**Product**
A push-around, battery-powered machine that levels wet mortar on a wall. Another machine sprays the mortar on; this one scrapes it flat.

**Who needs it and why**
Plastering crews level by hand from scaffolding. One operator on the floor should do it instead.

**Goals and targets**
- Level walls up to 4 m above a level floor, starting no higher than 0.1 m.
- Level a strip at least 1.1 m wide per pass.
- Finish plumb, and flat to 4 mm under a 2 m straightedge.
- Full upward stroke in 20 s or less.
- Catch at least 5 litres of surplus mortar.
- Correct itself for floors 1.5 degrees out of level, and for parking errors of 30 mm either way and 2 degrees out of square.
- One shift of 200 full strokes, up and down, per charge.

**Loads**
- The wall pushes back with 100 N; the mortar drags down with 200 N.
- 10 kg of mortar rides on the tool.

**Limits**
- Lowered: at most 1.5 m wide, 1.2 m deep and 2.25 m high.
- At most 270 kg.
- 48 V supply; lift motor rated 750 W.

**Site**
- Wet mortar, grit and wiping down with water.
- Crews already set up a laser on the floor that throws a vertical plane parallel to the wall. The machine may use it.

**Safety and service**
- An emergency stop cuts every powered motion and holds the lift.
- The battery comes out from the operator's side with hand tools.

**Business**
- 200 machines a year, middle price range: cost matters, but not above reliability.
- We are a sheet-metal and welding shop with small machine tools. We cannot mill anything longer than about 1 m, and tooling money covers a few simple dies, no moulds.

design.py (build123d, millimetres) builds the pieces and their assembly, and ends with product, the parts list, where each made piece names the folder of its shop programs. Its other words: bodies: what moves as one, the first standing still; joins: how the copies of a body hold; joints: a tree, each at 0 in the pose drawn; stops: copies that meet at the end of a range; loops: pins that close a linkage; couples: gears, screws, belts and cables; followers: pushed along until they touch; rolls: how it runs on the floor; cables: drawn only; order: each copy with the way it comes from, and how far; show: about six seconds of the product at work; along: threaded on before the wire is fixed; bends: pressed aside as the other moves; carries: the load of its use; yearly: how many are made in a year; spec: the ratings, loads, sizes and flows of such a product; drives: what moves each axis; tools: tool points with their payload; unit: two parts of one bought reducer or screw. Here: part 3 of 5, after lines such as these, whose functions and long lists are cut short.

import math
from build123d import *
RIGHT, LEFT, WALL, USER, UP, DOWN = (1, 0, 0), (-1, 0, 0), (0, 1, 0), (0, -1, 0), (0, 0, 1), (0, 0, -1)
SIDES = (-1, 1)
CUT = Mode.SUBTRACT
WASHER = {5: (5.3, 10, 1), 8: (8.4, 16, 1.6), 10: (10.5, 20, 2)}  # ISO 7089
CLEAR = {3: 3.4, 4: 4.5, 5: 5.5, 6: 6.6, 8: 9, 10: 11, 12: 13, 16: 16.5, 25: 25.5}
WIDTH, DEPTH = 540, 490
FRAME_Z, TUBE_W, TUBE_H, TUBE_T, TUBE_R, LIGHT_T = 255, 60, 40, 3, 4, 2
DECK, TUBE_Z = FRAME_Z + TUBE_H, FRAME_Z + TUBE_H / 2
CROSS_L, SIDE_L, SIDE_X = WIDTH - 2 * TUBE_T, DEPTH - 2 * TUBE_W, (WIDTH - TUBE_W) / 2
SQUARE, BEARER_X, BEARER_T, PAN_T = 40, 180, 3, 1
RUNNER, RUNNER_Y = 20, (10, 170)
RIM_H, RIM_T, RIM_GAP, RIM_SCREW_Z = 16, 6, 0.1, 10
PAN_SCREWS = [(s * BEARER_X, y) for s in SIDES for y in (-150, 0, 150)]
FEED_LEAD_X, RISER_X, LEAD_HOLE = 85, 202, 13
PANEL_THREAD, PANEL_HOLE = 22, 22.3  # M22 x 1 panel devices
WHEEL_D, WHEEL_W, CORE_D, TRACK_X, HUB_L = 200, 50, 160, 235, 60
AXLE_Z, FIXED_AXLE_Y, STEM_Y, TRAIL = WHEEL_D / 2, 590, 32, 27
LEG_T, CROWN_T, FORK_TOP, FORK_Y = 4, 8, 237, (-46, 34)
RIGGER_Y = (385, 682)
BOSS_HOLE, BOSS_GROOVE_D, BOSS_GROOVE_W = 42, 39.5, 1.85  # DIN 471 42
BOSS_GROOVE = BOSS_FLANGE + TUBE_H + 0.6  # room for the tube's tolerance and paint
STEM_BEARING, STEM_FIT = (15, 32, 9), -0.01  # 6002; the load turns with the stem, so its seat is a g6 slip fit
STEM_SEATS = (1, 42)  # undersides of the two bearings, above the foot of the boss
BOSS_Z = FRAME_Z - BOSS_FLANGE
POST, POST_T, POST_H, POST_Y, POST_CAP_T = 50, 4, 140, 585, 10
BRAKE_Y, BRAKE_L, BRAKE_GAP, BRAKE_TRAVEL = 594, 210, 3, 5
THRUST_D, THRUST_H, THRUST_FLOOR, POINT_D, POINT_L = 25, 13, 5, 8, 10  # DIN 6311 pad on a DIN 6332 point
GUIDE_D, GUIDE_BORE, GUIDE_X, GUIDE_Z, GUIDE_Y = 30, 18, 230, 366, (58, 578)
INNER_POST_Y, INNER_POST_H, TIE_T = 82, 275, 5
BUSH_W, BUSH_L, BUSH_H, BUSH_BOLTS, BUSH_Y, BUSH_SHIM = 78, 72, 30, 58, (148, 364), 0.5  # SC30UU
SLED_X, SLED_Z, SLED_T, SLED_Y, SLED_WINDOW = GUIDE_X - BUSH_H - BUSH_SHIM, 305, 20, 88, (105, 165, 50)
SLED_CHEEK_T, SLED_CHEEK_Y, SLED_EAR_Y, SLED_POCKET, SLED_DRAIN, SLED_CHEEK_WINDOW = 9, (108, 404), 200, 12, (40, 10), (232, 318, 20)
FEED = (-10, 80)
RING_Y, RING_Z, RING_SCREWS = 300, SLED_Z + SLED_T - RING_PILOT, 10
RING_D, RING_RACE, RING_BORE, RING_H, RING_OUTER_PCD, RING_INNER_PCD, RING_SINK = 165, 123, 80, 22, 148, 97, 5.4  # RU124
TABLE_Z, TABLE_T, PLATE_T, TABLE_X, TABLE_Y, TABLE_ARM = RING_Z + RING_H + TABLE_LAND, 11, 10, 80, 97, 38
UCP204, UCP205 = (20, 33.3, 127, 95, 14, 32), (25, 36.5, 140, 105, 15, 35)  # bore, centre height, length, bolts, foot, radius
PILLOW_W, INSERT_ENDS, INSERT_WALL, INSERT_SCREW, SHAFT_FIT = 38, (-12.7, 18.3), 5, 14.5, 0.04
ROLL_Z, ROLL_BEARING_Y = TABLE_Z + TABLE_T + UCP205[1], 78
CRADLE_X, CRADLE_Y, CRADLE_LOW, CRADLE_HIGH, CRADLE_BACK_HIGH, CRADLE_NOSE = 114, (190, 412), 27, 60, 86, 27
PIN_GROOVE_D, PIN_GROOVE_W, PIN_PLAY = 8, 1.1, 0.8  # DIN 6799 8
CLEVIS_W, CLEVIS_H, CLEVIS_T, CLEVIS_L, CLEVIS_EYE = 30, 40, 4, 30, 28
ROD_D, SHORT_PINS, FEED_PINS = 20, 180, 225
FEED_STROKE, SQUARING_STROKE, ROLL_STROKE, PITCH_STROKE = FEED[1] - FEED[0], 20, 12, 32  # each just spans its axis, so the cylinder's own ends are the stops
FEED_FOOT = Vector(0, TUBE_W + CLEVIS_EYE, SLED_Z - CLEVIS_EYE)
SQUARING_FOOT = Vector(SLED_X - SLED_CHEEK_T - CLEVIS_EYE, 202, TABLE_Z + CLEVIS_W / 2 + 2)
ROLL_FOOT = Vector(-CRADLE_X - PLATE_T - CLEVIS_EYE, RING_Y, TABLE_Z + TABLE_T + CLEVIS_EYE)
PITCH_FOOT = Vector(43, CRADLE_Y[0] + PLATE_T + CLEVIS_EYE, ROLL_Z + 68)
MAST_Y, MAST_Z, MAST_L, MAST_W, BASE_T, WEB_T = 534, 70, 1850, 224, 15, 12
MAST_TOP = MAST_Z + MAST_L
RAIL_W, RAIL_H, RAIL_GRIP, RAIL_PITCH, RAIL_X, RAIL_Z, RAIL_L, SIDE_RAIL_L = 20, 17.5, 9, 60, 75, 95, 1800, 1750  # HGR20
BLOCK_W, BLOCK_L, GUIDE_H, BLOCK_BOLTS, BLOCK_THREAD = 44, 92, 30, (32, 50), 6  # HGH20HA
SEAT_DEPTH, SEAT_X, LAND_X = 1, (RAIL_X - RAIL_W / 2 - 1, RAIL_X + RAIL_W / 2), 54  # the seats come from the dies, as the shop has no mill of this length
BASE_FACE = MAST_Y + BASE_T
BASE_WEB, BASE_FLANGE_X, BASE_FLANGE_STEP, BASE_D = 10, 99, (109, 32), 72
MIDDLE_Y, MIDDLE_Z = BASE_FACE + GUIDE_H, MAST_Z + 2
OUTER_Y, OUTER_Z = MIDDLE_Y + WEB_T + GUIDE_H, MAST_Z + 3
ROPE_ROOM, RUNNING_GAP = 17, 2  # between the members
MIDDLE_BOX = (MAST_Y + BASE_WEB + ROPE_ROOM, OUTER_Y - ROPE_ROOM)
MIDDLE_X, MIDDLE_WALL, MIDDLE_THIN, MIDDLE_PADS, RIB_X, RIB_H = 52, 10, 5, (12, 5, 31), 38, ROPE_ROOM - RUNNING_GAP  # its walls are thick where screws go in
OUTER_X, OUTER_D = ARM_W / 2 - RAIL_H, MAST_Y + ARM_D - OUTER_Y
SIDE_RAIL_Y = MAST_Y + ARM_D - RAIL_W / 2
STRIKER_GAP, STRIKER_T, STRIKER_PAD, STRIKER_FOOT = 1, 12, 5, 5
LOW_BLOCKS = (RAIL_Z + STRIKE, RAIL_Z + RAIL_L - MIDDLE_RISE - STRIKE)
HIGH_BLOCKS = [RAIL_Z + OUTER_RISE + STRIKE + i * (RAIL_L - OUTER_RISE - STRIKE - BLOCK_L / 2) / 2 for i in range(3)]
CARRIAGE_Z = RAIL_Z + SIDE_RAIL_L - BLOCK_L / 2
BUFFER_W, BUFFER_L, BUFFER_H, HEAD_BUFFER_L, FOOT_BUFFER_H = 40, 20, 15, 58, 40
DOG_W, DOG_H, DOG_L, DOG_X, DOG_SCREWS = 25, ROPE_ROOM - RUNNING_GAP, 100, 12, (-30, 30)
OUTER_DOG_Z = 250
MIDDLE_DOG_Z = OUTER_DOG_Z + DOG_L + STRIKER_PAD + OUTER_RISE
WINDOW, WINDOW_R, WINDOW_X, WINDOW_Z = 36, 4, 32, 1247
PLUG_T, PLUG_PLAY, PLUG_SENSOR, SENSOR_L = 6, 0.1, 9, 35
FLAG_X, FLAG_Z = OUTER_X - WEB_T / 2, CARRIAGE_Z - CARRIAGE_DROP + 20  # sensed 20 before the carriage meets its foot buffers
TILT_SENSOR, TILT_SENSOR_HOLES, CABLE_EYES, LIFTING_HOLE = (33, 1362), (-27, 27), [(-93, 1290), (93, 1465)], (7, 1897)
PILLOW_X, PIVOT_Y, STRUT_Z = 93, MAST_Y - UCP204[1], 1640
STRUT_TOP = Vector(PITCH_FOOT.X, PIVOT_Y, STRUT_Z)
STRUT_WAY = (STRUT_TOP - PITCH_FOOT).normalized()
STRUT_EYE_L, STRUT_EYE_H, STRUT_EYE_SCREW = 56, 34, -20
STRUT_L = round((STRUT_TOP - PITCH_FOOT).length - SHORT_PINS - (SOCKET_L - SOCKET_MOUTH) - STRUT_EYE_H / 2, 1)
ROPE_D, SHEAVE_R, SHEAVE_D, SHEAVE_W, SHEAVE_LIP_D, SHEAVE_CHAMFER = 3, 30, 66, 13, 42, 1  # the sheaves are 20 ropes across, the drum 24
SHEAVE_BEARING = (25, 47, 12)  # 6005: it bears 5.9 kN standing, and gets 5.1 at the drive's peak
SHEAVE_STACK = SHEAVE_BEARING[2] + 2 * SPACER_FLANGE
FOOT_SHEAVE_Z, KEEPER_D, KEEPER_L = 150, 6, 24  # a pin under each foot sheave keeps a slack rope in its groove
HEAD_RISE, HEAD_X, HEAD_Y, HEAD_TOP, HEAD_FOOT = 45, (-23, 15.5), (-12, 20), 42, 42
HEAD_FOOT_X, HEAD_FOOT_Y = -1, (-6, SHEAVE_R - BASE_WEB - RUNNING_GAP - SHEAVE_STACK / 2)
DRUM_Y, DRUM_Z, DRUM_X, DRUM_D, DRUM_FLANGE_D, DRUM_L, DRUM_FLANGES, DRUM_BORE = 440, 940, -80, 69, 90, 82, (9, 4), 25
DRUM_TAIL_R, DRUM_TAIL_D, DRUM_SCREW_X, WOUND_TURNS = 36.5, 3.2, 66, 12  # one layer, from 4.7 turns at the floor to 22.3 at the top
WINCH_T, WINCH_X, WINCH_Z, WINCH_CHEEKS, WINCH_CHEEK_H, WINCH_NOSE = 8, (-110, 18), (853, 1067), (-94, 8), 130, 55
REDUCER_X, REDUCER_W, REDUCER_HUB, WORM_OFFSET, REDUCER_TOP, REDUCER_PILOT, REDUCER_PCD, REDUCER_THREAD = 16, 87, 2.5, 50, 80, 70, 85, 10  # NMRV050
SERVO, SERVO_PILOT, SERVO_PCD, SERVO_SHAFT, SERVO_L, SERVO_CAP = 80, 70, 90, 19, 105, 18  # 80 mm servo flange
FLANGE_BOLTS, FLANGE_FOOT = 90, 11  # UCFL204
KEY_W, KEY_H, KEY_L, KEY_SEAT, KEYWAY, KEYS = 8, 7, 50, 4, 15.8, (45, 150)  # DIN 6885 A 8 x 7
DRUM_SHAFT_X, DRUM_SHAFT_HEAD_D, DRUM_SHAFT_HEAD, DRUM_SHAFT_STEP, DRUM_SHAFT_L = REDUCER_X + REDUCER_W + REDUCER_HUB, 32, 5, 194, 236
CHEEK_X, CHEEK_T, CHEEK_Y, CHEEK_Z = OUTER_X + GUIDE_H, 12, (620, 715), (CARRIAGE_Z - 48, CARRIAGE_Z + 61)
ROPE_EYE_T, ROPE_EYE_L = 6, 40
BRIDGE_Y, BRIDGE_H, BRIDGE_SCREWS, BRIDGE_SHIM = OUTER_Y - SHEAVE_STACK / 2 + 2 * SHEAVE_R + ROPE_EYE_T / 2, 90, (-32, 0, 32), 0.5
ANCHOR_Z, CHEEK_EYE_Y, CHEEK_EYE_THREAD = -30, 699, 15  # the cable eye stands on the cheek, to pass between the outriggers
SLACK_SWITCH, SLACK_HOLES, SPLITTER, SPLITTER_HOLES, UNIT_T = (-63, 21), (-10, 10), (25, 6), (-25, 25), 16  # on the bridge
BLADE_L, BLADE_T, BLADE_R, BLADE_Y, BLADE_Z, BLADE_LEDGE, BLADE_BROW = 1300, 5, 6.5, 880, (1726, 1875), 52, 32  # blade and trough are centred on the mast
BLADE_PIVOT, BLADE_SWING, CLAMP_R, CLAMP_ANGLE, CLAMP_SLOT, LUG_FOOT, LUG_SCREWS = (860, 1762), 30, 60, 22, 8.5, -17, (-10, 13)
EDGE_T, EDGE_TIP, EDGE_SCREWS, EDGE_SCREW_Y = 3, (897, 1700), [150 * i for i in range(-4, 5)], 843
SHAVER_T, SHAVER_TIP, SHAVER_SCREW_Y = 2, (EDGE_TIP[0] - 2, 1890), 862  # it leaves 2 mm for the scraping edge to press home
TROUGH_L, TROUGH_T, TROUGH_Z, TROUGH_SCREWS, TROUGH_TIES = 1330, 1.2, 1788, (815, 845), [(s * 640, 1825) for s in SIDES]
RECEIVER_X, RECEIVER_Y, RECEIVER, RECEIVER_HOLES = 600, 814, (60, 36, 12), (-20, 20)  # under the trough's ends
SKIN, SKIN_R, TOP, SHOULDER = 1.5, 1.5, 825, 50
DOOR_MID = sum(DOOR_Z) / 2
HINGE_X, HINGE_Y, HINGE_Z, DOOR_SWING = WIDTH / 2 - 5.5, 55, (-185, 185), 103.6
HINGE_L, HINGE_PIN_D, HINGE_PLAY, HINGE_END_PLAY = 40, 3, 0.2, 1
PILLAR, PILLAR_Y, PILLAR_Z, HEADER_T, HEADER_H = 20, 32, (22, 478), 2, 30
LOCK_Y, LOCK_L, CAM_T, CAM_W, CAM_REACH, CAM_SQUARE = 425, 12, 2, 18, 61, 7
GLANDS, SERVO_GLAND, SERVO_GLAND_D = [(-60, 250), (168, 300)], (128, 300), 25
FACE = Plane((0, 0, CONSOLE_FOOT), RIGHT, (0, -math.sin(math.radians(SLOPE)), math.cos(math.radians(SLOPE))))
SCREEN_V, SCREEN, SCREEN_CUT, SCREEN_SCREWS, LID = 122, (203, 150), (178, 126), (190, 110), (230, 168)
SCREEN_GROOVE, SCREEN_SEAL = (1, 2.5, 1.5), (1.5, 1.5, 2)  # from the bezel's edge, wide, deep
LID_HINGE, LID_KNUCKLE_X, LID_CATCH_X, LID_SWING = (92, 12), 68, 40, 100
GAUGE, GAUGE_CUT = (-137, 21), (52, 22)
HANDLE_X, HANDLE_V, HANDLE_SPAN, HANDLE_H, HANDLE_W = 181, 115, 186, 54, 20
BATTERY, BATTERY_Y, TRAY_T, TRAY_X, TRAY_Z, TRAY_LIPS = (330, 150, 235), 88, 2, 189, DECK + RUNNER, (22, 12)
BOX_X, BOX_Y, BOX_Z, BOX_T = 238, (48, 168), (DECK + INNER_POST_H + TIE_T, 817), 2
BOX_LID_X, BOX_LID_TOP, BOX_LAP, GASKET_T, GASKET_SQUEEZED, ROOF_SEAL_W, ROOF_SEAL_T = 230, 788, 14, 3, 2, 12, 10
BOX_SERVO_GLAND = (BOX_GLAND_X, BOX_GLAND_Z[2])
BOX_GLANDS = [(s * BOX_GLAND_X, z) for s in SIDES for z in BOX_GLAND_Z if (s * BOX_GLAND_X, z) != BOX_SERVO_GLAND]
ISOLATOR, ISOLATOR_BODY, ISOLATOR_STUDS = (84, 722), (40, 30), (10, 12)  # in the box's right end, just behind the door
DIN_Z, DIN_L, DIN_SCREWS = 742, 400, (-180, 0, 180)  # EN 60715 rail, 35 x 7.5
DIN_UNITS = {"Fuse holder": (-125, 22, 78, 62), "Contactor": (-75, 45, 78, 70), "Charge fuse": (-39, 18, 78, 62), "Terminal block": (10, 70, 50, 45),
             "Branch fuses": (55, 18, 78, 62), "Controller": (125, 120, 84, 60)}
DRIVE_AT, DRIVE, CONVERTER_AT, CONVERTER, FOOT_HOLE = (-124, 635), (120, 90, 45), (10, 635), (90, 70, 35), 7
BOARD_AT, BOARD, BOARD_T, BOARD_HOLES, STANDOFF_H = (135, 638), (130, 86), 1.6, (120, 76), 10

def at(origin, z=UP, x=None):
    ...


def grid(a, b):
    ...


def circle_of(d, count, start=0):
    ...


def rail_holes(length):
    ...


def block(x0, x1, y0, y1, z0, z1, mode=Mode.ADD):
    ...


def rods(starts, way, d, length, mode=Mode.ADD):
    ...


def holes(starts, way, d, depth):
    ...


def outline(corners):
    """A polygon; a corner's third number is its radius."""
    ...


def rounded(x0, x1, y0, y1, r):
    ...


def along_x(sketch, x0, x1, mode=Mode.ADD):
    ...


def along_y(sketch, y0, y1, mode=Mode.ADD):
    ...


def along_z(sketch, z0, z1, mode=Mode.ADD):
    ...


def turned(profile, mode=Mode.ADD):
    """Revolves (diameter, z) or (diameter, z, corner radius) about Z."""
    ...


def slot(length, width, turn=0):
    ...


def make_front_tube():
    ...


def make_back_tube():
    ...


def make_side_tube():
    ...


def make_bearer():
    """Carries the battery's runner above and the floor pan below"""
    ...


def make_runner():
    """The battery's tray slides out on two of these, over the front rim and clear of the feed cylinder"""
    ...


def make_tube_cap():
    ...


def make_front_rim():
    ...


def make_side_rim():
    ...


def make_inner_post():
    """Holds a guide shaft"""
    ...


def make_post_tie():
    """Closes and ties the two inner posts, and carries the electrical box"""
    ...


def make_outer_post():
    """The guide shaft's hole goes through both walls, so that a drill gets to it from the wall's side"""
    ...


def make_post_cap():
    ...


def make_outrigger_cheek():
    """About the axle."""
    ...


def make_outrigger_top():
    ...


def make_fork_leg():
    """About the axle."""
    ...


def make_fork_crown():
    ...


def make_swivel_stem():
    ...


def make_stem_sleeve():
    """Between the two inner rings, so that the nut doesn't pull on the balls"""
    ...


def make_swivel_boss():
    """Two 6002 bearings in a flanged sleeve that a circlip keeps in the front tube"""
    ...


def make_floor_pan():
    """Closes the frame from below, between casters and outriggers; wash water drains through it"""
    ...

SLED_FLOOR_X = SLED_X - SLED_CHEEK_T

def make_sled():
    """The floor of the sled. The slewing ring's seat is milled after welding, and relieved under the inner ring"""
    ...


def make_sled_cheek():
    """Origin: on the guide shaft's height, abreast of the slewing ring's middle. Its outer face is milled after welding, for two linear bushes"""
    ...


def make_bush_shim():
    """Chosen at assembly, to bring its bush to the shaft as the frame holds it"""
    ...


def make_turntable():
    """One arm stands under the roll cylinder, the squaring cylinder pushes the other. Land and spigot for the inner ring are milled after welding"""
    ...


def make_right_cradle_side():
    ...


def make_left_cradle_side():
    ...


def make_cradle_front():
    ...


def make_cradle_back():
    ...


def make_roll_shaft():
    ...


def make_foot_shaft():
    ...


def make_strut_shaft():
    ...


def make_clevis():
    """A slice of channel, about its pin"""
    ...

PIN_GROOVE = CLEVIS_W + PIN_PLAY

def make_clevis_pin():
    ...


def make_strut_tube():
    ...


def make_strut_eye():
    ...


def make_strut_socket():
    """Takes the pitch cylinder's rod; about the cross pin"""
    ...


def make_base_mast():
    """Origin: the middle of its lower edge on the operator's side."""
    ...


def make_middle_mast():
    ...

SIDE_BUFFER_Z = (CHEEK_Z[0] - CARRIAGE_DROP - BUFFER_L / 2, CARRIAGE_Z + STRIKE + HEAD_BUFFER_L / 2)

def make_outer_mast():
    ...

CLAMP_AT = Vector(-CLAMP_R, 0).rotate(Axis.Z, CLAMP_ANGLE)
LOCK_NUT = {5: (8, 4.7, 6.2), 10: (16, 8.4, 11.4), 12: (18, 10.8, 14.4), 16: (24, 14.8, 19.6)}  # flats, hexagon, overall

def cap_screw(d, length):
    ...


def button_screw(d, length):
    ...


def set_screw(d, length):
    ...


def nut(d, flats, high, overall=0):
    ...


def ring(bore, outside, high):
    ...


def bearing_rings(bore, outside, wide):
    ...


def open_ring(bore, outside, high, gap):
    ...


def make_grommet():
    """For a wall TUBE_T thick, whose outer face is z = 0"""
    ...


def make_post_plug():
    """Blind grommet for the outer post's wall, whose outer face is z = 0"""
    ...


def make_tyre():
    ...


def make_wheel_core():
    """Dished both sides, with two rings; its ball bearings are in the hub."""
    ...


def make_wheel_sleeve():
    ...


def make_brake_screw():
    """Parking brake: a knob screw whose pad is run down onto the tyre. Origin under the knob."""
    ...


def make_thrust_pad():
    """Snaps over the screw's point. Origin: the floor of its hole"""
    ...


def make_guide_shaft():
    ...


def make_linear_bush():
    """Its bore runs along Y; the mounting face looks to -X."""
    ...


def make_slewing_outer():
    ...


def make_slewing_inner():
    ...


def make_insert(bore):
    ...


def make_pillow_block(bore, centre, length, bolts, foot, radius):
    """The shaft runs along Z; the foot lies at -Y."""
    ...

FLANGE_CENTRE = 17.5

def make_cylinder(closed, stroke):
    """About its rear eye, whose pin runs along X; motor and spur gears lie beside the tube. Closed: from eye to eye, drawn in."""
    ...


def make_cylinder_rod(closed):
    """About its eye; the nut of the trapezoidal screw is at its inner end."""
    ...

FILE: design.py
def rail_section(play):
    x = RAIL_W / 2 + play
    half = [(x, 0), (x, 6 + play), (x - 2.5, 8.5 + play), (x - 2.5, 10.5 - play), (x, 13 - play), (x, RAIL_H + play)]
    return outline(half + [(-u, v) for u, v in half[::-1]])


def make_rail(length):
    with BuildPart() as part:
        along_z(rail_section(0), 0, length)
        holes([(0, 0, z) for z in rail_holes(length)], WALL, 6, RAIL_H)
        holes([(0, RAIL_GRIP, z) for z in rail_holes(length)], WALL, 9.5, RAIL_H)
    return part.part


def make_rail_block():
    with BuildPart() as part:
        block(-BLOCK_W / 2, BLOCK_W / 2, 4.6, GUIDE_H, -BLOCK_L / 2, BLOCK_L / 2)
        along_z(rail_section(0.05), -BLOCK_L / 2, BLOCK_L / 2, CUT)
        holes([(x, GUIDE_H, z) for x, z in grid(*BLOCK_BOLTS)], USER, 5, BLOCK_THREAD)
    return part.part


def make_reducer_case():
    """Origin: the output's axis in the mounting face; the worm stands upright on the mast's side."""
    mid = REDUCER_W / 2
    with BuildPart() as part:
        along_x(outline([(-60, -50, 10), (84, -58, 10), (84, 58, 10), (-60, 50, 18)]), 0, REDUCER_W)
        rods([(-REDUCER_HUB, 0, 0)], RIGHT, REDUCER_PILOT, REDUCER_W + 2 * REDUCER_HUB)
        rods([(mid, WORM_OFFSET, 50)], UP, 58, REDUCER_TOP - 55)
        along_z(Pos(mid, WORM_OFFSET) * rounded(-SERVO / 2, SERVO / 2, -SERVO / 2, SERVO / 2, 8), REDUCER_TOP - 13, REDUCER_TOP)
        holes([(-REDUCER_HUB, 0, 0)], RIGHT, 40.1, REDUCER_W + 2 * REDUCER_HUB)
        holes([(mid - 10.1, 0, 0)], RIGHT, 79, 20.2)
        holes([(mid, WORM_OFFSET, -40.1)], UP, 20.1, 80)
        holes([(mid, WORM_OFFSET, 30)], UP, 32.1, REDUCER_TOP)
        holes([(mid, WORM_OFFSET, REDUCER_TOP)], DOWN, SERVO_PILOT + 0.05, 4)
        holes([(0, y, z) for y, z in circle_of(REDUCER_PCD, 4, 45)], RIGHT, 8, REDUCER_THREAD)
        holes([(mid + x, WORM_OFFSET + y, REDUCER_TOP) for x, y in circle_of(SERVO_PCD, 4, 45)], DOWN, 6, 13)
    return part.part


def make_reducer_wheel():
    with BuildPart() as part:
        rods([(-REDUCER_HUB, 0, 0)], RIGHT, 40, REDUCER_W + 2 * REDUCER_HUB)
        rods([(REDUCER_W / 2 - 10, 0, 0)], RIGHT, 78, 20)
        holes([(-REDUCER_HUB, 0, 0)], RIGHT, DRUM_BORE, REDUCER_W + 2 * REDUCER_HUB)
        block(-REDUCER_HUB, REDUCER_W + REDUCER_HUB, -KEY_W / 2, KEY_W / 2, 0, KEYWAY, CUT)
    return part.part


def make_reducer_worm():
    """Origin: the servo's flange face."""
    with BuildPart() as part:
        turned([(0, -REDUCER_TOP - 40), (20, -REDUCER_TOP - 40), (20, 30.1 - REDUCER_TOP), (32, 30.1 - REDUCER_TOP), (32, -5), (SERVO_SHAFT, -5), (SERVO_SHAFT, -35), (0, -35)])
        block(0, 12.3, -3, 3, -35, -5, CUT)
    return part.part


def make_servo_case():
    with BuildPart() as part:
        along_z(rounded(-SERVO / 2, SERVO / 2, -SERVO / 2, SERVO / 2, 6), 0, SERVO_L)
        for x, y in grid(SERVO, SERVO):
            along_z(Pos(x, y) * rounded(-15, 15, -15, 15, 6), 8, SERVO_L, CUT)
        rods([(0, 0, 0)], DOWN, SERVO_PILOT, 3)
        holes([(0, 0, -3)], UP, SERVO_SHAFT + 0.1, 20)
        holes([(0, 0, 10)], UP, 40.2, 70)
        holes([(x, y, 0) for x, y in circle_of(SERVO_PCD, 4, 45)], UP, CLEAR[6], 8)
    return part.part


def make_servo_cap():
    """Covers the brake and the encoder, and carries the two sockets."""
    with BuildPart() as part:
        along_z(rounded(-SERVO / 2, SERVO / 2, -SERVO / 2, SERVO / 2, 3), 0, SERVO_CAP)
        for x, y in grid(SERVO, SERVO):
            along_z(Pos(x, y) * rounded(-15, 15, -15, 15, 6), 0, SERVO_CAP, CUT)
        rods([(SERVO / 2, y, SERVO_CAP / 2) for y in (-12, 12)], RIGHT, 15, 14)
    return part.part


def make_servo_rotor():
    with BuildPart() as part:
        turned([(0, -35), (SERVO_SHAFT - 0.02, -35), (SERVO_SHAFT - 0.02, 10.1), (40, 10.1), (40, 79.9), (0, 79.9)])
        block(0, 12, -2.99, 2.99, -32, -8)
    return part.part


def make_wound_rope():
    first = DRUM_FLANGES[0]
    with BuildPart() as part:
        crests = [p for i in range(WOUND_TURNS) for p in ((DRUM_D + ROPE_D, first + i * ROPE_D), (DRUM_D + 2 * ROPE_D, first + (i + 0.3) * ROPE_D), (DRUM_D + 2 * ROPE_D, first + (i + 0.7) * ROPE_D))]
        last = first + WOUND_TURNS * ROPE_D
        turned([(DRUM_D, first), *crests, (DRUM_D + ROPE_D, last), (DRUM_D, last)])
        rods([(DRUM_TAIL_R, 0, 0)], UP, ROPE_D, first + 2)
    return part.part


def make_rope_eye():
    """Swaged on the rope's end; it hangs along +X."""
    with BuildPart() as part:
        along_z(Pos(3, 0) * slot(24, 18), 0, ROPE_EYE_T)
        rods([(10, 0, ROPE_EYE_T / 2)], RIGHT, 5.6, ROPE_EYE_L - 10)
        holes([(0, 0, 0)], UP, 8.3, ROPE_EYE_T)
    return part.part


def make_limit_sensor():
    """Inductive, in an M8 x 1 barrel. Origin: its face, which metal passes RUNNING_GAP off"""
    with BuildPart() as part:
        turned([(0, 0), (8, 0), (8, SENSOR_L - 4), (6, SENSOR_L - 4), (5, SENSOR_L), (0, SENSOR_L)])
    return part.part


def make_slack_switch():
    """Origin: the middle of its back. The taut rope holds its roller lever in; when the carriage hangs up, the lever pushes the rope aside and the contact opens"""
    x, z, y = -SHEAVE_R - ROPE_D / 2 - 6 - SLACK_SWITCH[0], 46, -ROPE_EYE_T / 2
    with BuildPart() as part:
        along_y(rounded(-15, 15, -20, 20, 3), -UNIT_T, 0)
        along_y(outline([(2, 16), (10, 16), (x + 3, z + 1), (x - 3, z + 3)]), y - 8, y - 4)
        rods([(x, y - 4, z)], WALL, 12, 8)
        holes([(0, 0, v) for v in SLACK_HOLES], USER, CLEAR[3], UNIT_T)
    return part.part


def make_splitter():
    """Joins the leads of the carriage's sensors to the coiled cable"""
    with BuildPart() as part:
        along_y(rounded(-35, 35, -15, 15, 4), 0, UNIT_T)
        holes([(x, 0, 0) for x in SPLITTER_HOLES], WALL, CLEAR[3], UNIT_T)
    return part.part


def make_tilt_sensor():
    with BuildPart() as part:
        along_y(rounded(-18, 18, -21, 21, 4), -24, 0)
        along_y(rounded(-8, 8, -33, 33, 4), -4, 0)
        holes([(0, 0, z) for z in TILT_SENSOR_HOLES], USER, CLEAR[4], 4)
    return part.part


def make_laser_receiver():
    """Origin: the middle of its top. Its row of cells looks down into the reference plane, behind the blade's ledge"""
    x, y = RECEIVER[0] / 2, RECEIVER[1] / 2
    with BuildPart() as part:
        along_z(rounded(-x, x, -y, y, 4), -RECEIVER[2], 0)
        block(-4, 4, 2 - y, y - 2, -RECEIVER[2], 1 - RECEIVER[2], CUT)
        holes([(u, 0, 0) for u in RECEIVER_HOLES], DOWN, 4, 9)
    return part.part


def panel_device(head, high, deep):
    """M22 x 1 barrel behind a head; the panel's face is z = 0."""
    with BuildPart() as part:
        turned([(0, -deep), (18, -deep), (18, -14), (PANEL_THREAD, -14), (PANEL_THREAD, 0), (head, 0), (head, high * 0.6), (head - 5, high), (head - 7, high), (head - 8, high - 1), (0, high - 0.5)])
    return part.part


def make_stop_button():
    with BuildPart() as part:
        turned([(0, -38), (19, -38), (19, -14), (PANEL_THREAD, -14), (PANEL_THREAD, 0), (26, 0), (26, 3), (17, 4), (17, 8), (29, 9), (29, 17, 6), (0, 18)])
    return part.part


def make_gauge():
    w, h = GAUGE_CUT[0] / 2 - 0.1, GAUGE_CUT[1] / 2 - 0.1
    with BuildPart() as part:
        along_z(rounded(-30, 30, -15, 15, 4), 0, 3)
        block(-19, 19, -5, 5, 2.5, 3, CUT)
        block(-w + 3, w - 3, -h, h, -14, 0)
        for s in SIDES:
            along_y(outline([(s * (w - 1), 0), (s * (w - 1), -14), (s * w, -14), (s * (w + 0.6), -SKIN - 1), (s * (w + 0.6), -SKIN), (s * w, -SKIN), (s * w, 0)]), -5, 5)
    return part.part


LID_BASE, BEZEL = 2, 8


def bezel_band(inset, wide, z0, z1, mode=Mode.ADD):
    with BuildSketch(mode=Mode.PRIVATE) as band:
        RectangleRounded(SCREEN[0] - 2 * inset, SCREEN[1] - 2 * inset, 5 - inset)
        offset(amount=-wide, mode=CUT)
    along_z(band.sketch, z0, z1, mode)


def make_screen_seal():
    """It comes with the panel, and is squeezed by a quarter."""
    inset, wide, high = SCREEN_SEAL
    with BuildPart() as part:
        bezel_band(inset, wide, SCREEN_GROOVE[2] - high, SCREEN_GROOVE[2])
    return part.part


def make_touchscreen():
    """Origin: the middle of the bezel's back."""
    with BuildPart() as part:
        along_z(rounded(-SCREEN[0] / 2, SCREEN[0] / 2, -SCREEN[1] / 2, SCREEN[1] / 2, 5), 0, BEZEL)
        block(-84, 84, -62, 62, BEZEL - 2, BEZEL, CUT)
        along_z(rounded(1 - SCREEN_CUT[0] / 2, SCREEN_CUT[0] / 2 - 1, 1 - SCREEN_CUT[1] / 2, SCREEN_CUT[1] / 2 - 1, 3), -30, 0)
        holes([(x, y, 0) for x, y in grid(*SCREEN_SCREWS)], UP, 4, 7)
        bezel_band(*SCREEN_GROOVE[:2], 0, SCREEN_GROOVE[2], CUT)
    return part.part


def make_screen_glass():
    with BuildPart() as part:
        block(-83, 83, -61, 61, BEZEL - 2, BEZEL - 1)
    return part.part


def make_lid_base():
    v, h = LID_HINGE
    with BuildPart() as part:
        along_z(rounded(-LID[0] / 2, LID[0] / 2, -LID[1] / 2, LID[1] / 2, 8), 0, LID_BASE)
        along_z(rounded(-SCREEN[0] / 2 - 1, SCREEN[0] / 2 + 1, -SCREEN[1] / 2 - 1, SCREEN[1] / 2 + 1, 5), 0, LID_BASE, CUT)
        for s in SIDES:
            x = s * LID_KNUCKLE_X
            block(x - 18, x + 18, LID[1] / 2 - 2, v + 9, 0, LID_BASE)
            for u in (x - 18, x + 10):
                along_x(outline([(v - 5, 0), (v + 9, 0), (v + 5, h + 5, 4), (v - 5, h + 5, 4)]), u, u + 8)
            rods([(x - 12, v, h)], RIGHT, 4, 24)
    return part.part


def make_lid():
    v, h = LID_HINGE
    with BuildPart() as part:
        along_z(rounded(-LID[0] / 2, LID[0] / 2, -LID[1] / 2, LID[1] / 2, 8), LID_BASE, 16)
        along_z(rounded(2 - LID[0] / 2, LID[0] / 2 - 2, 2 - LID[1] / 2, LID[1] / 2 - 2, 6), LID_BASE, 14, CUT)
        for s in SIDES:
            x = s * LID_KNUCKLE_X
            along_x(outline([(LID[1] / 2 - 1, h - 4), (v + 4, h - 4, 3.9), (v + 4, h + 4, 3.9), (LID[1] / 2 - 1, h + 4)]), x - 9.9, x + 9.9)
            holes([(x - 10, v, h)], RIGHT, 4.05, 20)
            block(s * LID_CATCH_X - 11, s * LID_CATCH_X + 11, -LID[1] / 2 - 3, 1 - LID[1] / 2, LID_BASE, 9)
    return part.part


HANDLE_SEAT = 8


def make_handle():
    """Bow handle along Y, screwed down through its ends."""
    v, w = HANDLE_SPAN / 2, HANDLE_W / 2
    half = [(v + 13, 0), (v + 12, 12, 20), (v - 8, HANDLE_H, 22)]
    inner = [(v - 17, HANDLE_H - 10, 14), (v - 7, 10, 10), (v - 7, 0)]
    with BuildPart() as part:
        along_x(outline(half + [(-p[0], *p[1:]) for p in half[::-1]] + [(-p[0], *p[1:]) for p in inner[::-1]] + inner), -w, w)
        fillet([e for e in part.edges() if abs(abs(e.center().X) - w) < 1e-6 and e.center().Z > 1e-3], 4)
        holes([(0, s * v, 0) for s in SIDES], UP, CLEAR[5], HANDLE_H)
        holes([(0, s * v, HANDLE_SEAT) for s in SIDES], UP, 9.5, HANDLE_H)
    return part.part


def make_hinge_leaf():
    """Fixed half of a concealed weld-on hinge of the right door, about its pin."""
    face, back = WIDTH / 2 - SKIN - HINGE_X, PILLAR_Y + PILLAR / 2 - HINGE_Y
    with BuildPart() as part:
        along_z(outline([(face, back), (face, back + 3), (-8, back + 3), (-8, -2), (-11, -2), (-11, back)]), -HINGE_L / 2, HINGE_L / 2)
        for z in (-HINGE_L / 2, HINGE_L / 2 - 10):
            along_z(outline([(-11, -2.5), (2.5, -2.5, 2.4), (2.5, 2.5, 2.4), (-11, 2.5)]), z, z + 10)
        holes([(0, 0, -HINGE_L / 2)], UP, HINGE_PIN_D, HINGE_L)
    return part.part


def make_hinge_knuckle():
    face = WIDTH / 2 - SKIN - HINGE_X
    with BuildPart() as part:
        along_z(outline([(face, -3.5), (face, 30), (face - 2.5, 30), (face - 2.5, 5), (-3.5, 3.5, 3), (-3.5, -3.5, 3)]), HINGE_END_PLAY / 2 - 10, 10 - HINGE_END_PLAY / 2)
        holes([(0, 0, -10)], UP, HINGE_PIN_D + HINGE_PLAY, 20)
    return part.part


def make_lock_body():
    """The door's outer face is z = 0; the escutcheon is long in Y."""
    with BuildPart() as part:
        along_z(slot(90, 28, 90), 0, 4)
        along_z(slot(64, 16, 90), 3, 4, CUT)
        rods([(0, 0, 0)], DOWN, PANEL_THREAD, LOCK_L - 0.1)
        holes([(0, 0, -LOCK_L)], UP, 12.05, LOCK_L + 4)
        holes([(0, 0, -3)], UP, 15.05, 4)
    return part.part


def make_lock_spindle():
    with BuildPart() as part:
        turned([(0, -LOCK_L), (12, -LOCK_L), (12, -2.95), (15, -2.95), (15, 0.95), (12, 0.95), (12, 4), (0, 4)])
        block(0.1 - CAM_SQUARE / 2, CAM_SQUARE / 2 - 0.1, 0.1 - CAM_SQUARE / 2, CAM_SQUARE / 2 - 0.1, 0.2 - LOCK_L - CAM_T, -LOCK_L)
        holes([(0, 0, -LOCK_L - CAM_T)], UP, 5, 10.5)
        block(-0.8, 0.8, -4, 4, 2, 4, CUT)
    return part.part


POLE_X, POLE_Y, POLE_H = 120, 45, 12


def make_battery():
    """A grip is sunk in each end."""
    with BuildPart() as part:
        along_z(rounded(-BATTERY[0] / 2, BATTERY[0] / 2, -BATTERY[1] / 2, BATTERY[1] / 2, 6), 0, BATTERY[2])
        rods([(s * POLE_X, POLE_Y, BATTERY[2]) for s in SIDES], UP, 20, POLE_H)
        for s in SIDES:
            along_x(Pos(0, BATTERY[2] - 40) * slot(100, 28), *sorted((s * (BATTERY[0] / 2 - 22), s * BATTERY[0] / 2)), CUT)
    return part.part


def footed_unit(wide, high, deep):
    """A case on two feet, with its back on the plate."""
    with BuildPart() as part:
        block(-wide / 2, wide / 2, 0, deep, -high / 2, high / 2)
        along_y(rounded(-wide / 2 - 2 * FOOT_HOLE, wide / 2 + 2 * FOOT_HOLE, -20, 20, 3), 0, 3)
        holes([(s * (wide / 2 + FOOT_HOLE), 0, 0) for s in SIDES], WALL, CLEAR[4], 3)
    return part.part


def make_isolator():
    """Its M22 x 1 barrel and its key stand out through the wall, whose inner face is z = 0; the studs lie along X."""
    (d, deep), (x, long) = ISOLATOR_BODY, ISOLATOR_STUDS
    with BuildPart() as part:
        turned([(0, -deep), (d, -deep, 3), (d, 0), (PANEL_THREAD, 0), (PANEL_THREAD, 12), (0, 12)])
        along_z(slot(20, 6), 12, 24)
        rods([(s * x, 0, -deep) for s in SIDES], DOWN, 8, long)
    return part.part


def make_din_rail():
    with BuildPart() as part:
        along_x(outline([(0, -13.5), (6.5, -13.5), (6.5, -17.5), (7.5, -17.5), (7.5, -12.5), (1, -12.5), (1, 12.5), (7.5, 12.5), (7.5, 17.5), (6.5, 17.5), (6.5, 13.5), (0, 13.5)]), -DIN_L / 2, DIN_L / 2)
        holes([(x, 0, 0) for x in DIN_SCREWS], WALL, CLEAR[4], 1)
    return part.part


def din_unit(wide, high, deep):
    with BuildPart() as part:
        step = deep * 0.7
        half = [(7.5, 17.5), (6.5, 17.5), (6.5, 16.8), (5.5, 16.8), (3, 18), (3, high / 2), (step, high / 2), (step, high * 0.28), (deep, high * 0.28)]
        along_x(outline(half + [(y, -z) for y, z in half[::-1]]), -wide / 2, wide / 2)
    return part.part


# ---------------------------------------------------------------- places

def side(s):
    return (s, 0, 0)


def slope(u, v, h=0):
    return FACE.location * Pos(u, v, h)


def spot(place, x=0, y=0, z=0):
    return list((place * Pos(x, y, z)).position)


OVER = Rot(X=180)
WHEELS = [(s, y) for y in (STEM_Y - TRAIL, FIXED_AXLE_Y) for s in SIDES]
HUBS = [at((s * TRACK_X, y, AXLE_Z), side(s), UP) for s, y in WHEELS]
STEMS = [Pos(s * TRACK_X, STEM_Y, 0) for s in SIDES]
LEGS = [s * TRACK_X + t * (HUB_L + LEG_T) / 2 for s in SIDES for t in SIDES]
POST_TOP = FRAME_Z + POST_H + POST_CAP_T
BRAKES = [Pos(s * GUIDE_X, BRAKE_Y, WHEEL_D + BRAKE_GAP + THRUST_FLOOR + BRAKE_L) for s in SIDES]
BUSHES = [Pos(s * GUIDE_X, y, GUIDE_Z) * Rot(Z=90 - 90 * s) for s in SIDES for y in BUSH_Y]

FEED_CASE, SQUARING_CASE, ROLL_CASE, PITCH_CASE = at(FEED_FOOT, WALL, RIGHT), at(SQUARING_FOOT, WALL, UP), at(ROLL_FOOT, UP, USER), at(PITCH_FOOT, STRUT_WAY, LEFT)
SHORT_CASES, SHORT_STROKES = [SQUARING_CASE, ROLL_CASE, PITCH_CASE], [SQUARING_STROKE, ROLL_STROKE, PITCH_STROKE]
FEED_CLOSED, SHORT_CLOSED = FEED_PINS + FEED[0], [SHORT_PINS - stroke / 2 for stroke in SHORT_STROKES]
FEED_EYE, SHORT_EYES = FEED_CASE * Pos(0, 0, FEED_PINS), [case * Pos(0, 0, SHORT_PINS) for case in SHORT_CASES]
CLEVISES = [FEED_CASE, at(FEED_EYE.position, DOWN, RIGHT), at(SQUARING_FOOT, LEFT, UP), at(SHORT_EYES[0].position, RIGHT, UP),
            ROLL_CASE, at(SHORT_EYES[1].position, LEFT, USER), at(PITCH_FOOT, WALL, LEFT)]
PINS = [eye * at((CLEVIS_W / 2, 0, 0), LEFT, gap) for eye, gap in [*[(clevis, DOWN) for clevis in CLEVISES], (SHORT_EYES[2], USER)]]
STRUT = at(STRUT_TOP, STRUT_WAY, RIGHT)
ROLL_BEARINGS = [at((0, RING_Y + s * ROLL_BEARING_Y, ROLL_Z), (0, -s, 0), side(s)) for s in SIDES]
MAST_BEARINGS = [at((s * PILLOW_X, PIVOT_Y, z), side(-s), (0, 0, -s)) for z in (ROLL_Z, STRUT_Z) for s in SIDES]
MAST_INSERTS = [place * Rot(Z=-90 * s) for place, s in zip(MAST_BEARINGS, SIDES)] + MAST_BEARINGS[2:]  # the lower ones have their set screws underneath
ROLL_FEET, MAST_FEET = ([p * at((s * size[3] / 2, size[4] - size[1], 0), WALL) for p in places for s in SIDES] for places, size in ((ROLL_BEARINGS, UCP205), (MAST_BEARINGS, UCP204)))

CRADLE_ENDS = (CRADLE_Y[0], CRADLE_Y[1] - PLATE_T)

BASE_GUIDES = [Pos(s * RAIL_X, BASE_FACE, 0) for s in SIDES]
BACK_GUIDES = [Pos(s * RAIL_X, OUTER_Y, 0) * Rot(Z=180) for s in SIDES]
SIDE_GUIDES = [Pos(s * OUTER_X, SIDE_RAIL_Y, 0) * Rot(Z=-90 * s) for s in SIDES]
RAILS, SIDE_RAILS = [g * Pos(0, 0, RAIL_Z) for g in BASE_GUIDES + BACK_GUIDES], [g * Pos(0, 0, RAIL_Z) for g in SIDE_GUIDES]
BLOCKS = [g * Pos(0, 0, z) for guides, heights in ((BASE_GUIDES, LOW_BLOCKS), (BACK_GUIDES, HIGH_BLOCKS), (SIDE_GUIDES, [CARRIAGE_Z])) for g in guides for z in heights]
BLOCK_SEATS = [b * at((x, GUIDE_H + WEB_T, z), WALL) for b in BLOCKS for x, z in grid(*BLOCK_BOLTS)]
STRIKERS = [g * Pos(0, 0, z) * Rot(Y=90 - 90 * way) * Pos(0, 0, BLOCK_L / 2 + STRIKER_GAP) for guides, z, way in (
    (BASE_GUIDES, LOW_BLOCKS[0], -1), (BASE_GUIDES, LOW_BLOCKS[1], 1), (SIDE_GUIDES, CARRIAGE_Z, 1)) for g in guides]
BUFFERS = [g * Pos(0, SEAT_DEPTH, z) for z in (RAIL_Z + RAIL_L + BUFFER_L / 2, RAIL_Z - BUFFER_L / 2) for g in BASE_GUIDES]
DOGS = [Pos(DOG_X, MIDDLE_BOX[1], MIDDLE_DOG_Z), Pos(DOG_X, OUTER_Y, OUTER_DOG_Z) * Rot(Z=180)]
FOOT_BUFFERS, HEAD_BUFFERS = ([g * Pos(0, 0, z) for g in SIDE_GUIDES] for z in SIDE_BUFFER_Z)
BUFFER_SEATS, FOOT_BUFFER_SEATS = ([b * at((0, high, 0), WALL) for b in places] for places, high in ((BUFFERS + HEAD_BUFFERS, BUFFER_H), (FOOT_BUFFERS, FOOT_BUFFER_H)))
PLUGS = [Pos(s * WINDOW_X, MAST_Y + BASE_WEB, WINDOW_Z) * Rot(Y=90 - 90 * s) for s in SIDES]
SENSORS = [plug * at((PLUG_SENSOR, 0, PLUG_SENSOR), USER) for plug in PLUGS] + [at((FLAG_X, OUTER_Y + OUTER_D + 6 + RUNNING_GAP, CARRIAGE_Z), WALL)]
SENSOR_NUTS = [sensor * Pos(0, 0, PLUG_T) for sensor in SENSORS[:2]] + [at((FLAG_X, BRIDGE_Y + CHEEK_T, CARRIAGE_Z), WALL)]
OUTER_TOP = OUTER_Z + MAST_L
HEADS = [Pos(-SHEAVE_R, MAST_Y - HEAD_FOOT_Y[1], MAST_TOP + HEAD_RISE), Pos(SHEAVE_R, MIDDLE_BOX[1] - MIDDLE_WALL - HEAD_FOOT_Y[1], MAST_TOP + HEAD_RISE),
         Pos(-SHEAVE_R, OUTER_Y + WEB_T + HEAD_FOOT_Y[1], OUTER_TOP + HEAD_RISE) * Rot(Z=180)]
FOOT_WALLS = (MIDDLE_BOX[0], OUTER_Y)
STACKS = [head * at((0, 0, 0), RIGHT, UP) for head in HEADS] + [at((0, y - SHEAVE_STACK / 2, FOOT_SHEAVE_Z), USER, RIGHT) for y in FOOT_WALLS]  # the middle of each bearing
SHEAVES, SPACERS = [p * Pos(0, 0, (SHEAVE_W - SHEAVE_BEARING[2]) / 2) for p in STACKS], [p * Pos(0, 0, SHEAVE_STACK / 2) * OVER for p in STACKS]
ANCHOR = at((-SHEAVE_R, BRIDGE_Y, CARRIAGE_Z + ANCHOR_Z), USER, UP)
SLACK_AT, SPLITTER_AT = Pos(SLACK_SWITCH[0], BRIDGE_Y, CARRIAGE_Z + SLACK_SWITCH[1]), Pos(SPLITTER[0], BRIDGE_Y + CHEEK_T, CARRIAGE_Z + SPLITTER[1])
EYES = [at((x, MAST_Y, z), USER, RIGHT) for x, z in CABLE_EYES] + [Pos(CHEEK_X + CHEEK_T / 2, CHEEK_EYE_Y, CHEEK_Z[1]) * Rot(Z=180)]
DRUM, DRUM_SHAFT, REDUCER = at((DRUM_X, DRUM_Y, DRUM_Z), RIGHT, UP), at((DRUM_SHAFT_X, DRUM_Y, DRUM_Z), LEFT, UP), Pos(REDUCER_X, DRUM_Y, DRUM_Z)
MOTOR = REDUCER * Pos(REDUCER_W / 2, WORM_OFFSET, REDUCER_TOP)
FLANGE = at((WINCH_CHEEKS[0] - FLANGE_CENTRE, DRUM_Y, DRUM_Z), LEFT, UP)
FLANGE_FEET = [FLANGE * Pos(s * FLANGE_BOLTS / 2, 0, FLANGE_FOOT - FLANGE_CENTRE) for s in SIDES]
GUARD = Pos(0, DRUM_Y, DRUM_Z)
BLADE = Pos(0, BLADE_Y, BLADE_Z[0])
CLAMPS = [at((s * (CHEEK_X - CHEEK_T), BLADE_PIVOT[0] + CLAMP_AT.X, BLADE_PIVOT[1] + CLAMP_AT.Y), side(-s)) for s in SIDES]
EDGE_JOINTS = ([(at((x, EDGE_SCREW_Y, BLADE_Z[0] - EDGE_T), DOWN), EDGE_T) for x in EDGE_SCREWS] + [(Pos(x, SHAVER_SCREW_Y, BLADE_Z[1] + SHAVER_T), SHAVER_T) for x in EDGE_SCREWS]
               + [(at((x, BLADE_Y + BLADE_T, z), WALL), TROUGH_T) for x, z in TROUGH_TIES])  # under the screw's head, and what it holds on the blade frame
DOOR_SIDES = [Pos(0, 0, DOOR_MID) * Rot(Y=90 - 90 * s) for s in SIDES]
LOCKS = [d * at((WIDTH / 2, LOCK_Y, 0), RIGHT, WALL) for d in DOOR_SIDES]
HINGES = [d * Pos(HINGE_X, HINGE_Y, z) for d in DOOR_SIDES for z in HINGE_Z]
SCREEN_AT = slope(0, SCREEN_V)
PANEL = Pos(0, BOX_Y[1], 0) * Rot(Z=180)
ON_RAIL = {name: PANEL * Pos(x, BOX_T, DIN_Z) for name, (x, *size) in DIN_UNITS.items()}
BOARD_PLACE = PANEL * at((BOARD_AT[0], STANDOFF_H, BOARD_AT[1]), WALL, LEFT)
ISOLATOR_AT = at((BOX_X - BOX_T, *ISOLATOR), RIGHT, UP)
BOX_LID = Pos(0, BOX_Y[0] - GASKET_SQUEEZED, BOX_Z[0])
GLAND_SEATS = [(Pos(x, y, TOP), SKIN) for x, y in GLANDS] + [(at((x, BOX_Y[1], z), WALL, UP), BOX_T) for x, z in BOX_GLANDS]  # and the wall's thickness
SERVO_GLAND_SEATS = [(Pos(*SERVO_GLAND, TOP), SKIN), (at((BOX_SERVO_GLAND[0], BOX_Y[1], BOX_SERVO_GLAND[1]), WALL, UP), BOX_T)]
RAIL_SCREWS, SIDE_RAIL_SCREWS = 2 * len(rail_holes(RAIL_L)), len(rail_holes(SIDE_RAIL_L))


def each(shape, places):
    return [place * shape for place in places]


def behind(seats):
    return [place * OVER * Pos(0, 0, wall) for place, wall in seats]


def on_washers(d, length, places, screw=cap_screw):
    return each(screw(d, length), [place * Pos(0, 0, WASHER[d][2]) for place in places])


if __name__ == "__main__":
    stem_inner, stem_outer = bearing_rings(*STEM_BEARING)
    sheave_inner, sheave_outer = bearing_rings(*SHEAVE_BEARING)
    assembly = Compound(children=[
        Pos(0, TUBE_W / 2, TUBE_Z) * make_front_tube(),  # Front tube-1
        Pos(0, DEPTH - TUBE_W / 2, TUBE_Z) * make_back_tube(),  # Back tube-1
        *each(make_side_tube(), [Pos(s * SIDE_X, DEPTH / 2, TUBE_Z) for s in SIDES]),  # Side tube
        *each(make_bearer(), [Pos(s * BEARER_X, DEPTH / 2, TUBE_Z) for s in SIDES]),  # Bearer
        *each(make_runner(), [Pos(s * BEARER_X, 0, DECK + RUNNER / 2) for s in SIDES]),  # Runner
        *each(make_tube_cap(), [Pos(s * (CROSS_L + TUBE_T) / 2, y, TUBE_Z) for s in SIDES for y in (TUBE_W / 2, DEPTH - TUBE_W / 2)]),  # Tube cap
        Pos(0, RIM_GAP, DECK) * make_front_rim(),  # Front rim-1
        *each(make_side_rim(), [Pos(s * (WIDTH / 2 - SKIN - RIM_GAP), DEPTH / 2, DECK) * Rot(Z=90 * s) for s in SIDES]),  # Side rim
        *each(make_inner_post(), [Pos(s * GUIDE_X, INNER_POST_Y, DECK) for s in SIDES]),  # Inner post
        Pos(0, INNER_POST_Y, DECK + INNER_POST_H) * make_post_tie(),  # Post tie-1
        *each(make_outrigger_top(), [Pos(s * TRACK_X, RIGGER_Y[0], FRAME_Z - CROWN_T / 2) * Rot(Y=90 - 90 * s) for s in SIDES]),  # Outrigger top
        *each(make_outrigger_cheek(), [Pos(x, FIXED_AXLE_Y, AXLE_Z) for x in LEGS]),  # Outrigger cheek
        *each(make_outer_post(), [Pos(s * GUIDE_X, POST_Y, FRAME_Z + POST_H / 2) for s in SIDES]),  # Outer post
        *each(make_post_cap(), [Pos(s * GUIDE_X, POST_Y, FRAME_Z + POST_H) for s in SIDES]),  # Post cap
        *each(make_post_plug(), [at((s * GUIDE_X, POST_Y + POST / 2, GUIDE_Z), WALL) for s in SIDES]),  # Post plug
        *each(make_brake_screw(), BRAKES),  # Brake screw
        *each(make_thrust_pad(), [brake * Pos(0, 0, -BRAKE_L) for brake in BRAKES]),  # Thrust pad
        Pos(0, DEPTH / 2, FRAME_Z) * make_floor_pan(),  # Floor pan-1
        *each(button_screw(4, 6), [at((x, DEPTH / 2 + y, FRAME_Z - PAN_T), DOWN) for x, y in PAN_SCREWS]),  # Pan screw
        at((0, 0, TUBE_Z), USER) * panel_device(34, 5, 30),  # Charging socket-1
        *each(make_grommet(), [*[Pos(s * RISER_X, TUBE_W / 2, DECK) for s in SIDES], at((FEED_LEAD_X, TUBE_W, TUBE_Z), WALL)]),  # Grommet

        *each(make_swivel_boss(), [stem * Pos(0, 0, BOSS_Z) for stem in STEMS]),  # Swivel boss
        *each(open_ring(BOSS_GROOVE_D, 47.5, 1.75, 4), [stem * Pos(0, 0, BOSS_Z + BOSS_GROOVE) for stem in STEMS]),  # Boss circlip
        *each(stem_outer, [stem * Pos(0, 0, BOSS_Z + z) for stem in STEMS for z in STEM_SEATS]),  # Stem bearing outer
        *each(stem_inner, [stem * Pos(0, 0, BOSS_Z + z) for stem in STEMS for z in STEM_SEATS]),  # Stem bearing inner
        *each(make_stem_sleeve(), [stem * Pos(0, 0, BOSS_Z + STEM_SEATS[0] + STEM_BEARING[2]) for stem in STEMS]),  # Stem sleeve
        *each(make_swivel_stem(), [stem * Pos(0, 0, FORK_TOP) for stem in STEMS]),  # Swivel stem
        *each(nut(12, *LOCK_NUT[12]), [stem * Pos(0, 0, BOSS_Z + STEM_SEATS[1] + STEM_BEARING[2]) for stem in STEMS]),  # Stem nut
        *each(make_fork_crown(), [stem * Pos(0, 0, FORK_TOP) for stem in STEMS]),  # Fork crown
        *each(make_fork_leg(), [Pos(x, STEM_Y - TRAIL, AXLE_Z) for x in LEGS]),  # Fork leg
        *each(nut(16, *LOCK_NUT[16]), [stem * Pos(0, 0, FORK_TOP - CROWN_T) * OVER for stem in STEMS]),  # Fork nut
        *each(make_tyre(), HUBS),  # Tyre
        *each(make_wheel_core(), HUBS),  # Wheel core
        *each(make_wheel_sleeve(), HUBS),  # Wheel sleeve
        *each(button_screw(10, 80), [hub * Pos(0, 0, HUB_L / 2 + LEG_T) for hub in HUBS]),  # Axle screw
        *each(nut(10, *LOCK_NUT[10]), [hub * OVER * Pos(0, 0, HUB_L / 2 + LEG_T) for hub in HUBS]),  # Axle nut

        *each(make_guide_shaft(), [at((s * GUIDE_X, GUIDE_Y[0], GUIDE_Z), WALL) for s in SIDES]),  # Guide shaft
        *each(set_screw(4, 6), [at((s * GUIDE_X + t * (GUIDE_D / 2 + 5.98), INNER_POST_Y, GUIDE_Z), side(t)) for t in SIDES for s in SIDES]),  # Guide set screw
        *each(make_linear_bush(), BUSHES),  # Linear bush
        *each(make_bush_shim(), [bush * Pos(-BUSH_H, 0, 0) for bush in BUSHES]),  # Bush shim
        *each(cap_screw(8, 25), [bush * at((SLED_FLOOR_X - GUIDE_X, y, z), LEFT) for bush in BUSHES for y, z in grid(BUSH_BOLTS, BUSH_BOLTS)]),  # Bush screw
        Pos(0, RING_Y, SLED_Z) * make_sled(),  # Sled-1
        *each(make_sled_cheek(), [Pos(s * (SLED_X - SLED_CHEEK_T / 2), RING_Y, GUIDE_Z) for s in SIDES]),  # Sled cheek
        Pos(0, RING_Y, RING_Z) * make_slewing_outer(),  # Slewing outer ring-1
        Pos(0, RING_Y, RING_Z) * make_slewing_inner(),  # Slewing inner ring-1
        *each(cap_screw(5, 25), [Pos(x, RING_Y + y, RING_Z + RING_H - RING_SINK) for x, y in circle_of(RING_OUTER_PCD, RING_SCREWS)]),  # Slewing screw
        *each(cap_screw(5, 25), [Pos(x, RING_Y + y, TABLE_Z + TABLE_T) for x, y in circle_of(RING_INNER_PCD, RING_SCREWS)]),  # Turntable screw
        Pos(0, RING_Y, TABLE_Z) * make_turntable(),  # Turntable-1
        *each(make_pillow_block(*UCP205), ROLL_BEARINGS),  # Roll pillow block
        *each(make_insert(UCP205[0]), ROLL_BEARINGS),  # Roll insert
        *each(ring(*WASHER[10]), ROLL_FEET),  # Roll bearing washer
        *on_washers(10, 30, ROLL_FEET),  # Roll bearing screw
        at((0, sum(CRADLE_Y) / 2, ROLL_Z), WALL) * make_roll_shaft(),  # Roll shaft-1
        Pos(-CRADLE_X - PLATE_T / 2, PIVOT_Y, ROLL_Z) * make_left_cradle_side(),  # Left cradle side-1
        Pos(CRADLE_X + PLATE_T / 2, PIVOT_Y, ROLL_Z) * make_right_cradle_side(),  # Right cradle side-1
        Pos(0, CRADLE_ENDS[0], ROLL_Z) * make_cradle_back(),  # Cradle back-1
        Pos(0, CRADLE_ENDS[1], ROLL_Z) * make_cradle_front(),  # Cradle front-1
        at((0, PIVOT_Y, ROLL_Z), RIGHT) * make_foot_shaft(),  # Foot shaft-1
        *each(set_screw(6, 16), [*[at((0, y + PLATE_T / 2, ROLL_Z - (UCP205[0] - SHAFT_FIT) / 2 - 16), DOWN) for y in CRADLE_ENDS],
                                 *[at((s * (CRADLE_X + PLATE_T / 2), PIVOT_Y, ROLL_Z - (UCP204[0] - SHAFT_FIT) / 2 - 16), DOWN) for s in SIDES]]),  # Shaft set screw
        STRUT * Pos(STRUT_EYE_SCREW, 0, (UCP204[0] - SHAFT_FIT) / 2 + 20) * cap_screw(6, 20),  # Eye screw-1
        *each(make_pillow_block(*UCP204), MAST_BEARINGS),  # Mast pillow block
        *each(make_insert(UCP204[0]), MAST_INSERTS),  # Mast insert
        *each(ring(*WASHER[10]), MAST_FEET),  # Mast bearing washer
        *on_washers(10, 30, MAST_FEET),  # Mast bearing screw
        FEED_CASE * make_cylinder(FEED_CLOSED, FEED_STROKE),  # Feed cylinder-1
        FEED_EYE * make_cylinder_rod(FEED_CLOSED),  # Feed rod-1
        SQUARING_CASE * make_cylinder(SHORT_CLOSED[0], SQUARING_STROKE),  # Cylinder-1
        SHORT_EYES[0] * make_cylinder_rod(SHORT_CLOSED[0]),  # Cylinder rod-1
        ROLL_CASE * make_cylinder(SHORT_CLOSED[1], ROLL_STROKE),  # Roll cylinder-1
        SHORT_EYES[1] * make_cylinder_rod(SHORT_CLOSED[1]),  # Roll rod-1
        PITCH_CASE * make_cylinder(SHORT_CLOSED[2], PITCH_STROKE),  # Pitch cylinder-1
        SHORT_EYES[2] * make_cylinder_rod(SHORT_CLOSED[2]),  # Pitch rod-1
        *each(make_clevis(), CLEVISES),  # Clevis
        *each(make_clevis_pin(), PINS),  # Clevis pin
        *each(open_ring(PIN_GROOVE_D, 16, 1, 6.8), [pin * Pos(0, 0, PIN_GROOVE + 0.05) for pin in PINS]),  # Pin clip
        SHORT_EYES[2] * make_strut_socket(),  # Strut socket-1
        STRUT * Pos(0, 0, -STRUT_EYE_H / 2 - STRUT_L) * make_strut_tube(),  # Strut tube-1
        STRUT * make_strut_eye(),  # Strut eye-1
        at((0, PIVOT_Y, STRUT_Z), RIGHT) * make_strut_shaft(),  # Strut shaft-1

        Pos(0, MAST_Y, MAST_Z) * make_base_mast(),  # Base mast-1
        Pos(0, MIDDLE_Y, MIDDLE_Z) * make_middle_mast(),  # Middle mast-1
        Pos(0, OUTER_Y, OUTER_Z) * make_outer_mast(),  # Outer mast-1
        *each(make_rail(RAIL_L), RAILS),  # Rail
        *each(make_rail(SIDE_RAIL_L), SIDE_RAILS),  # Side rail
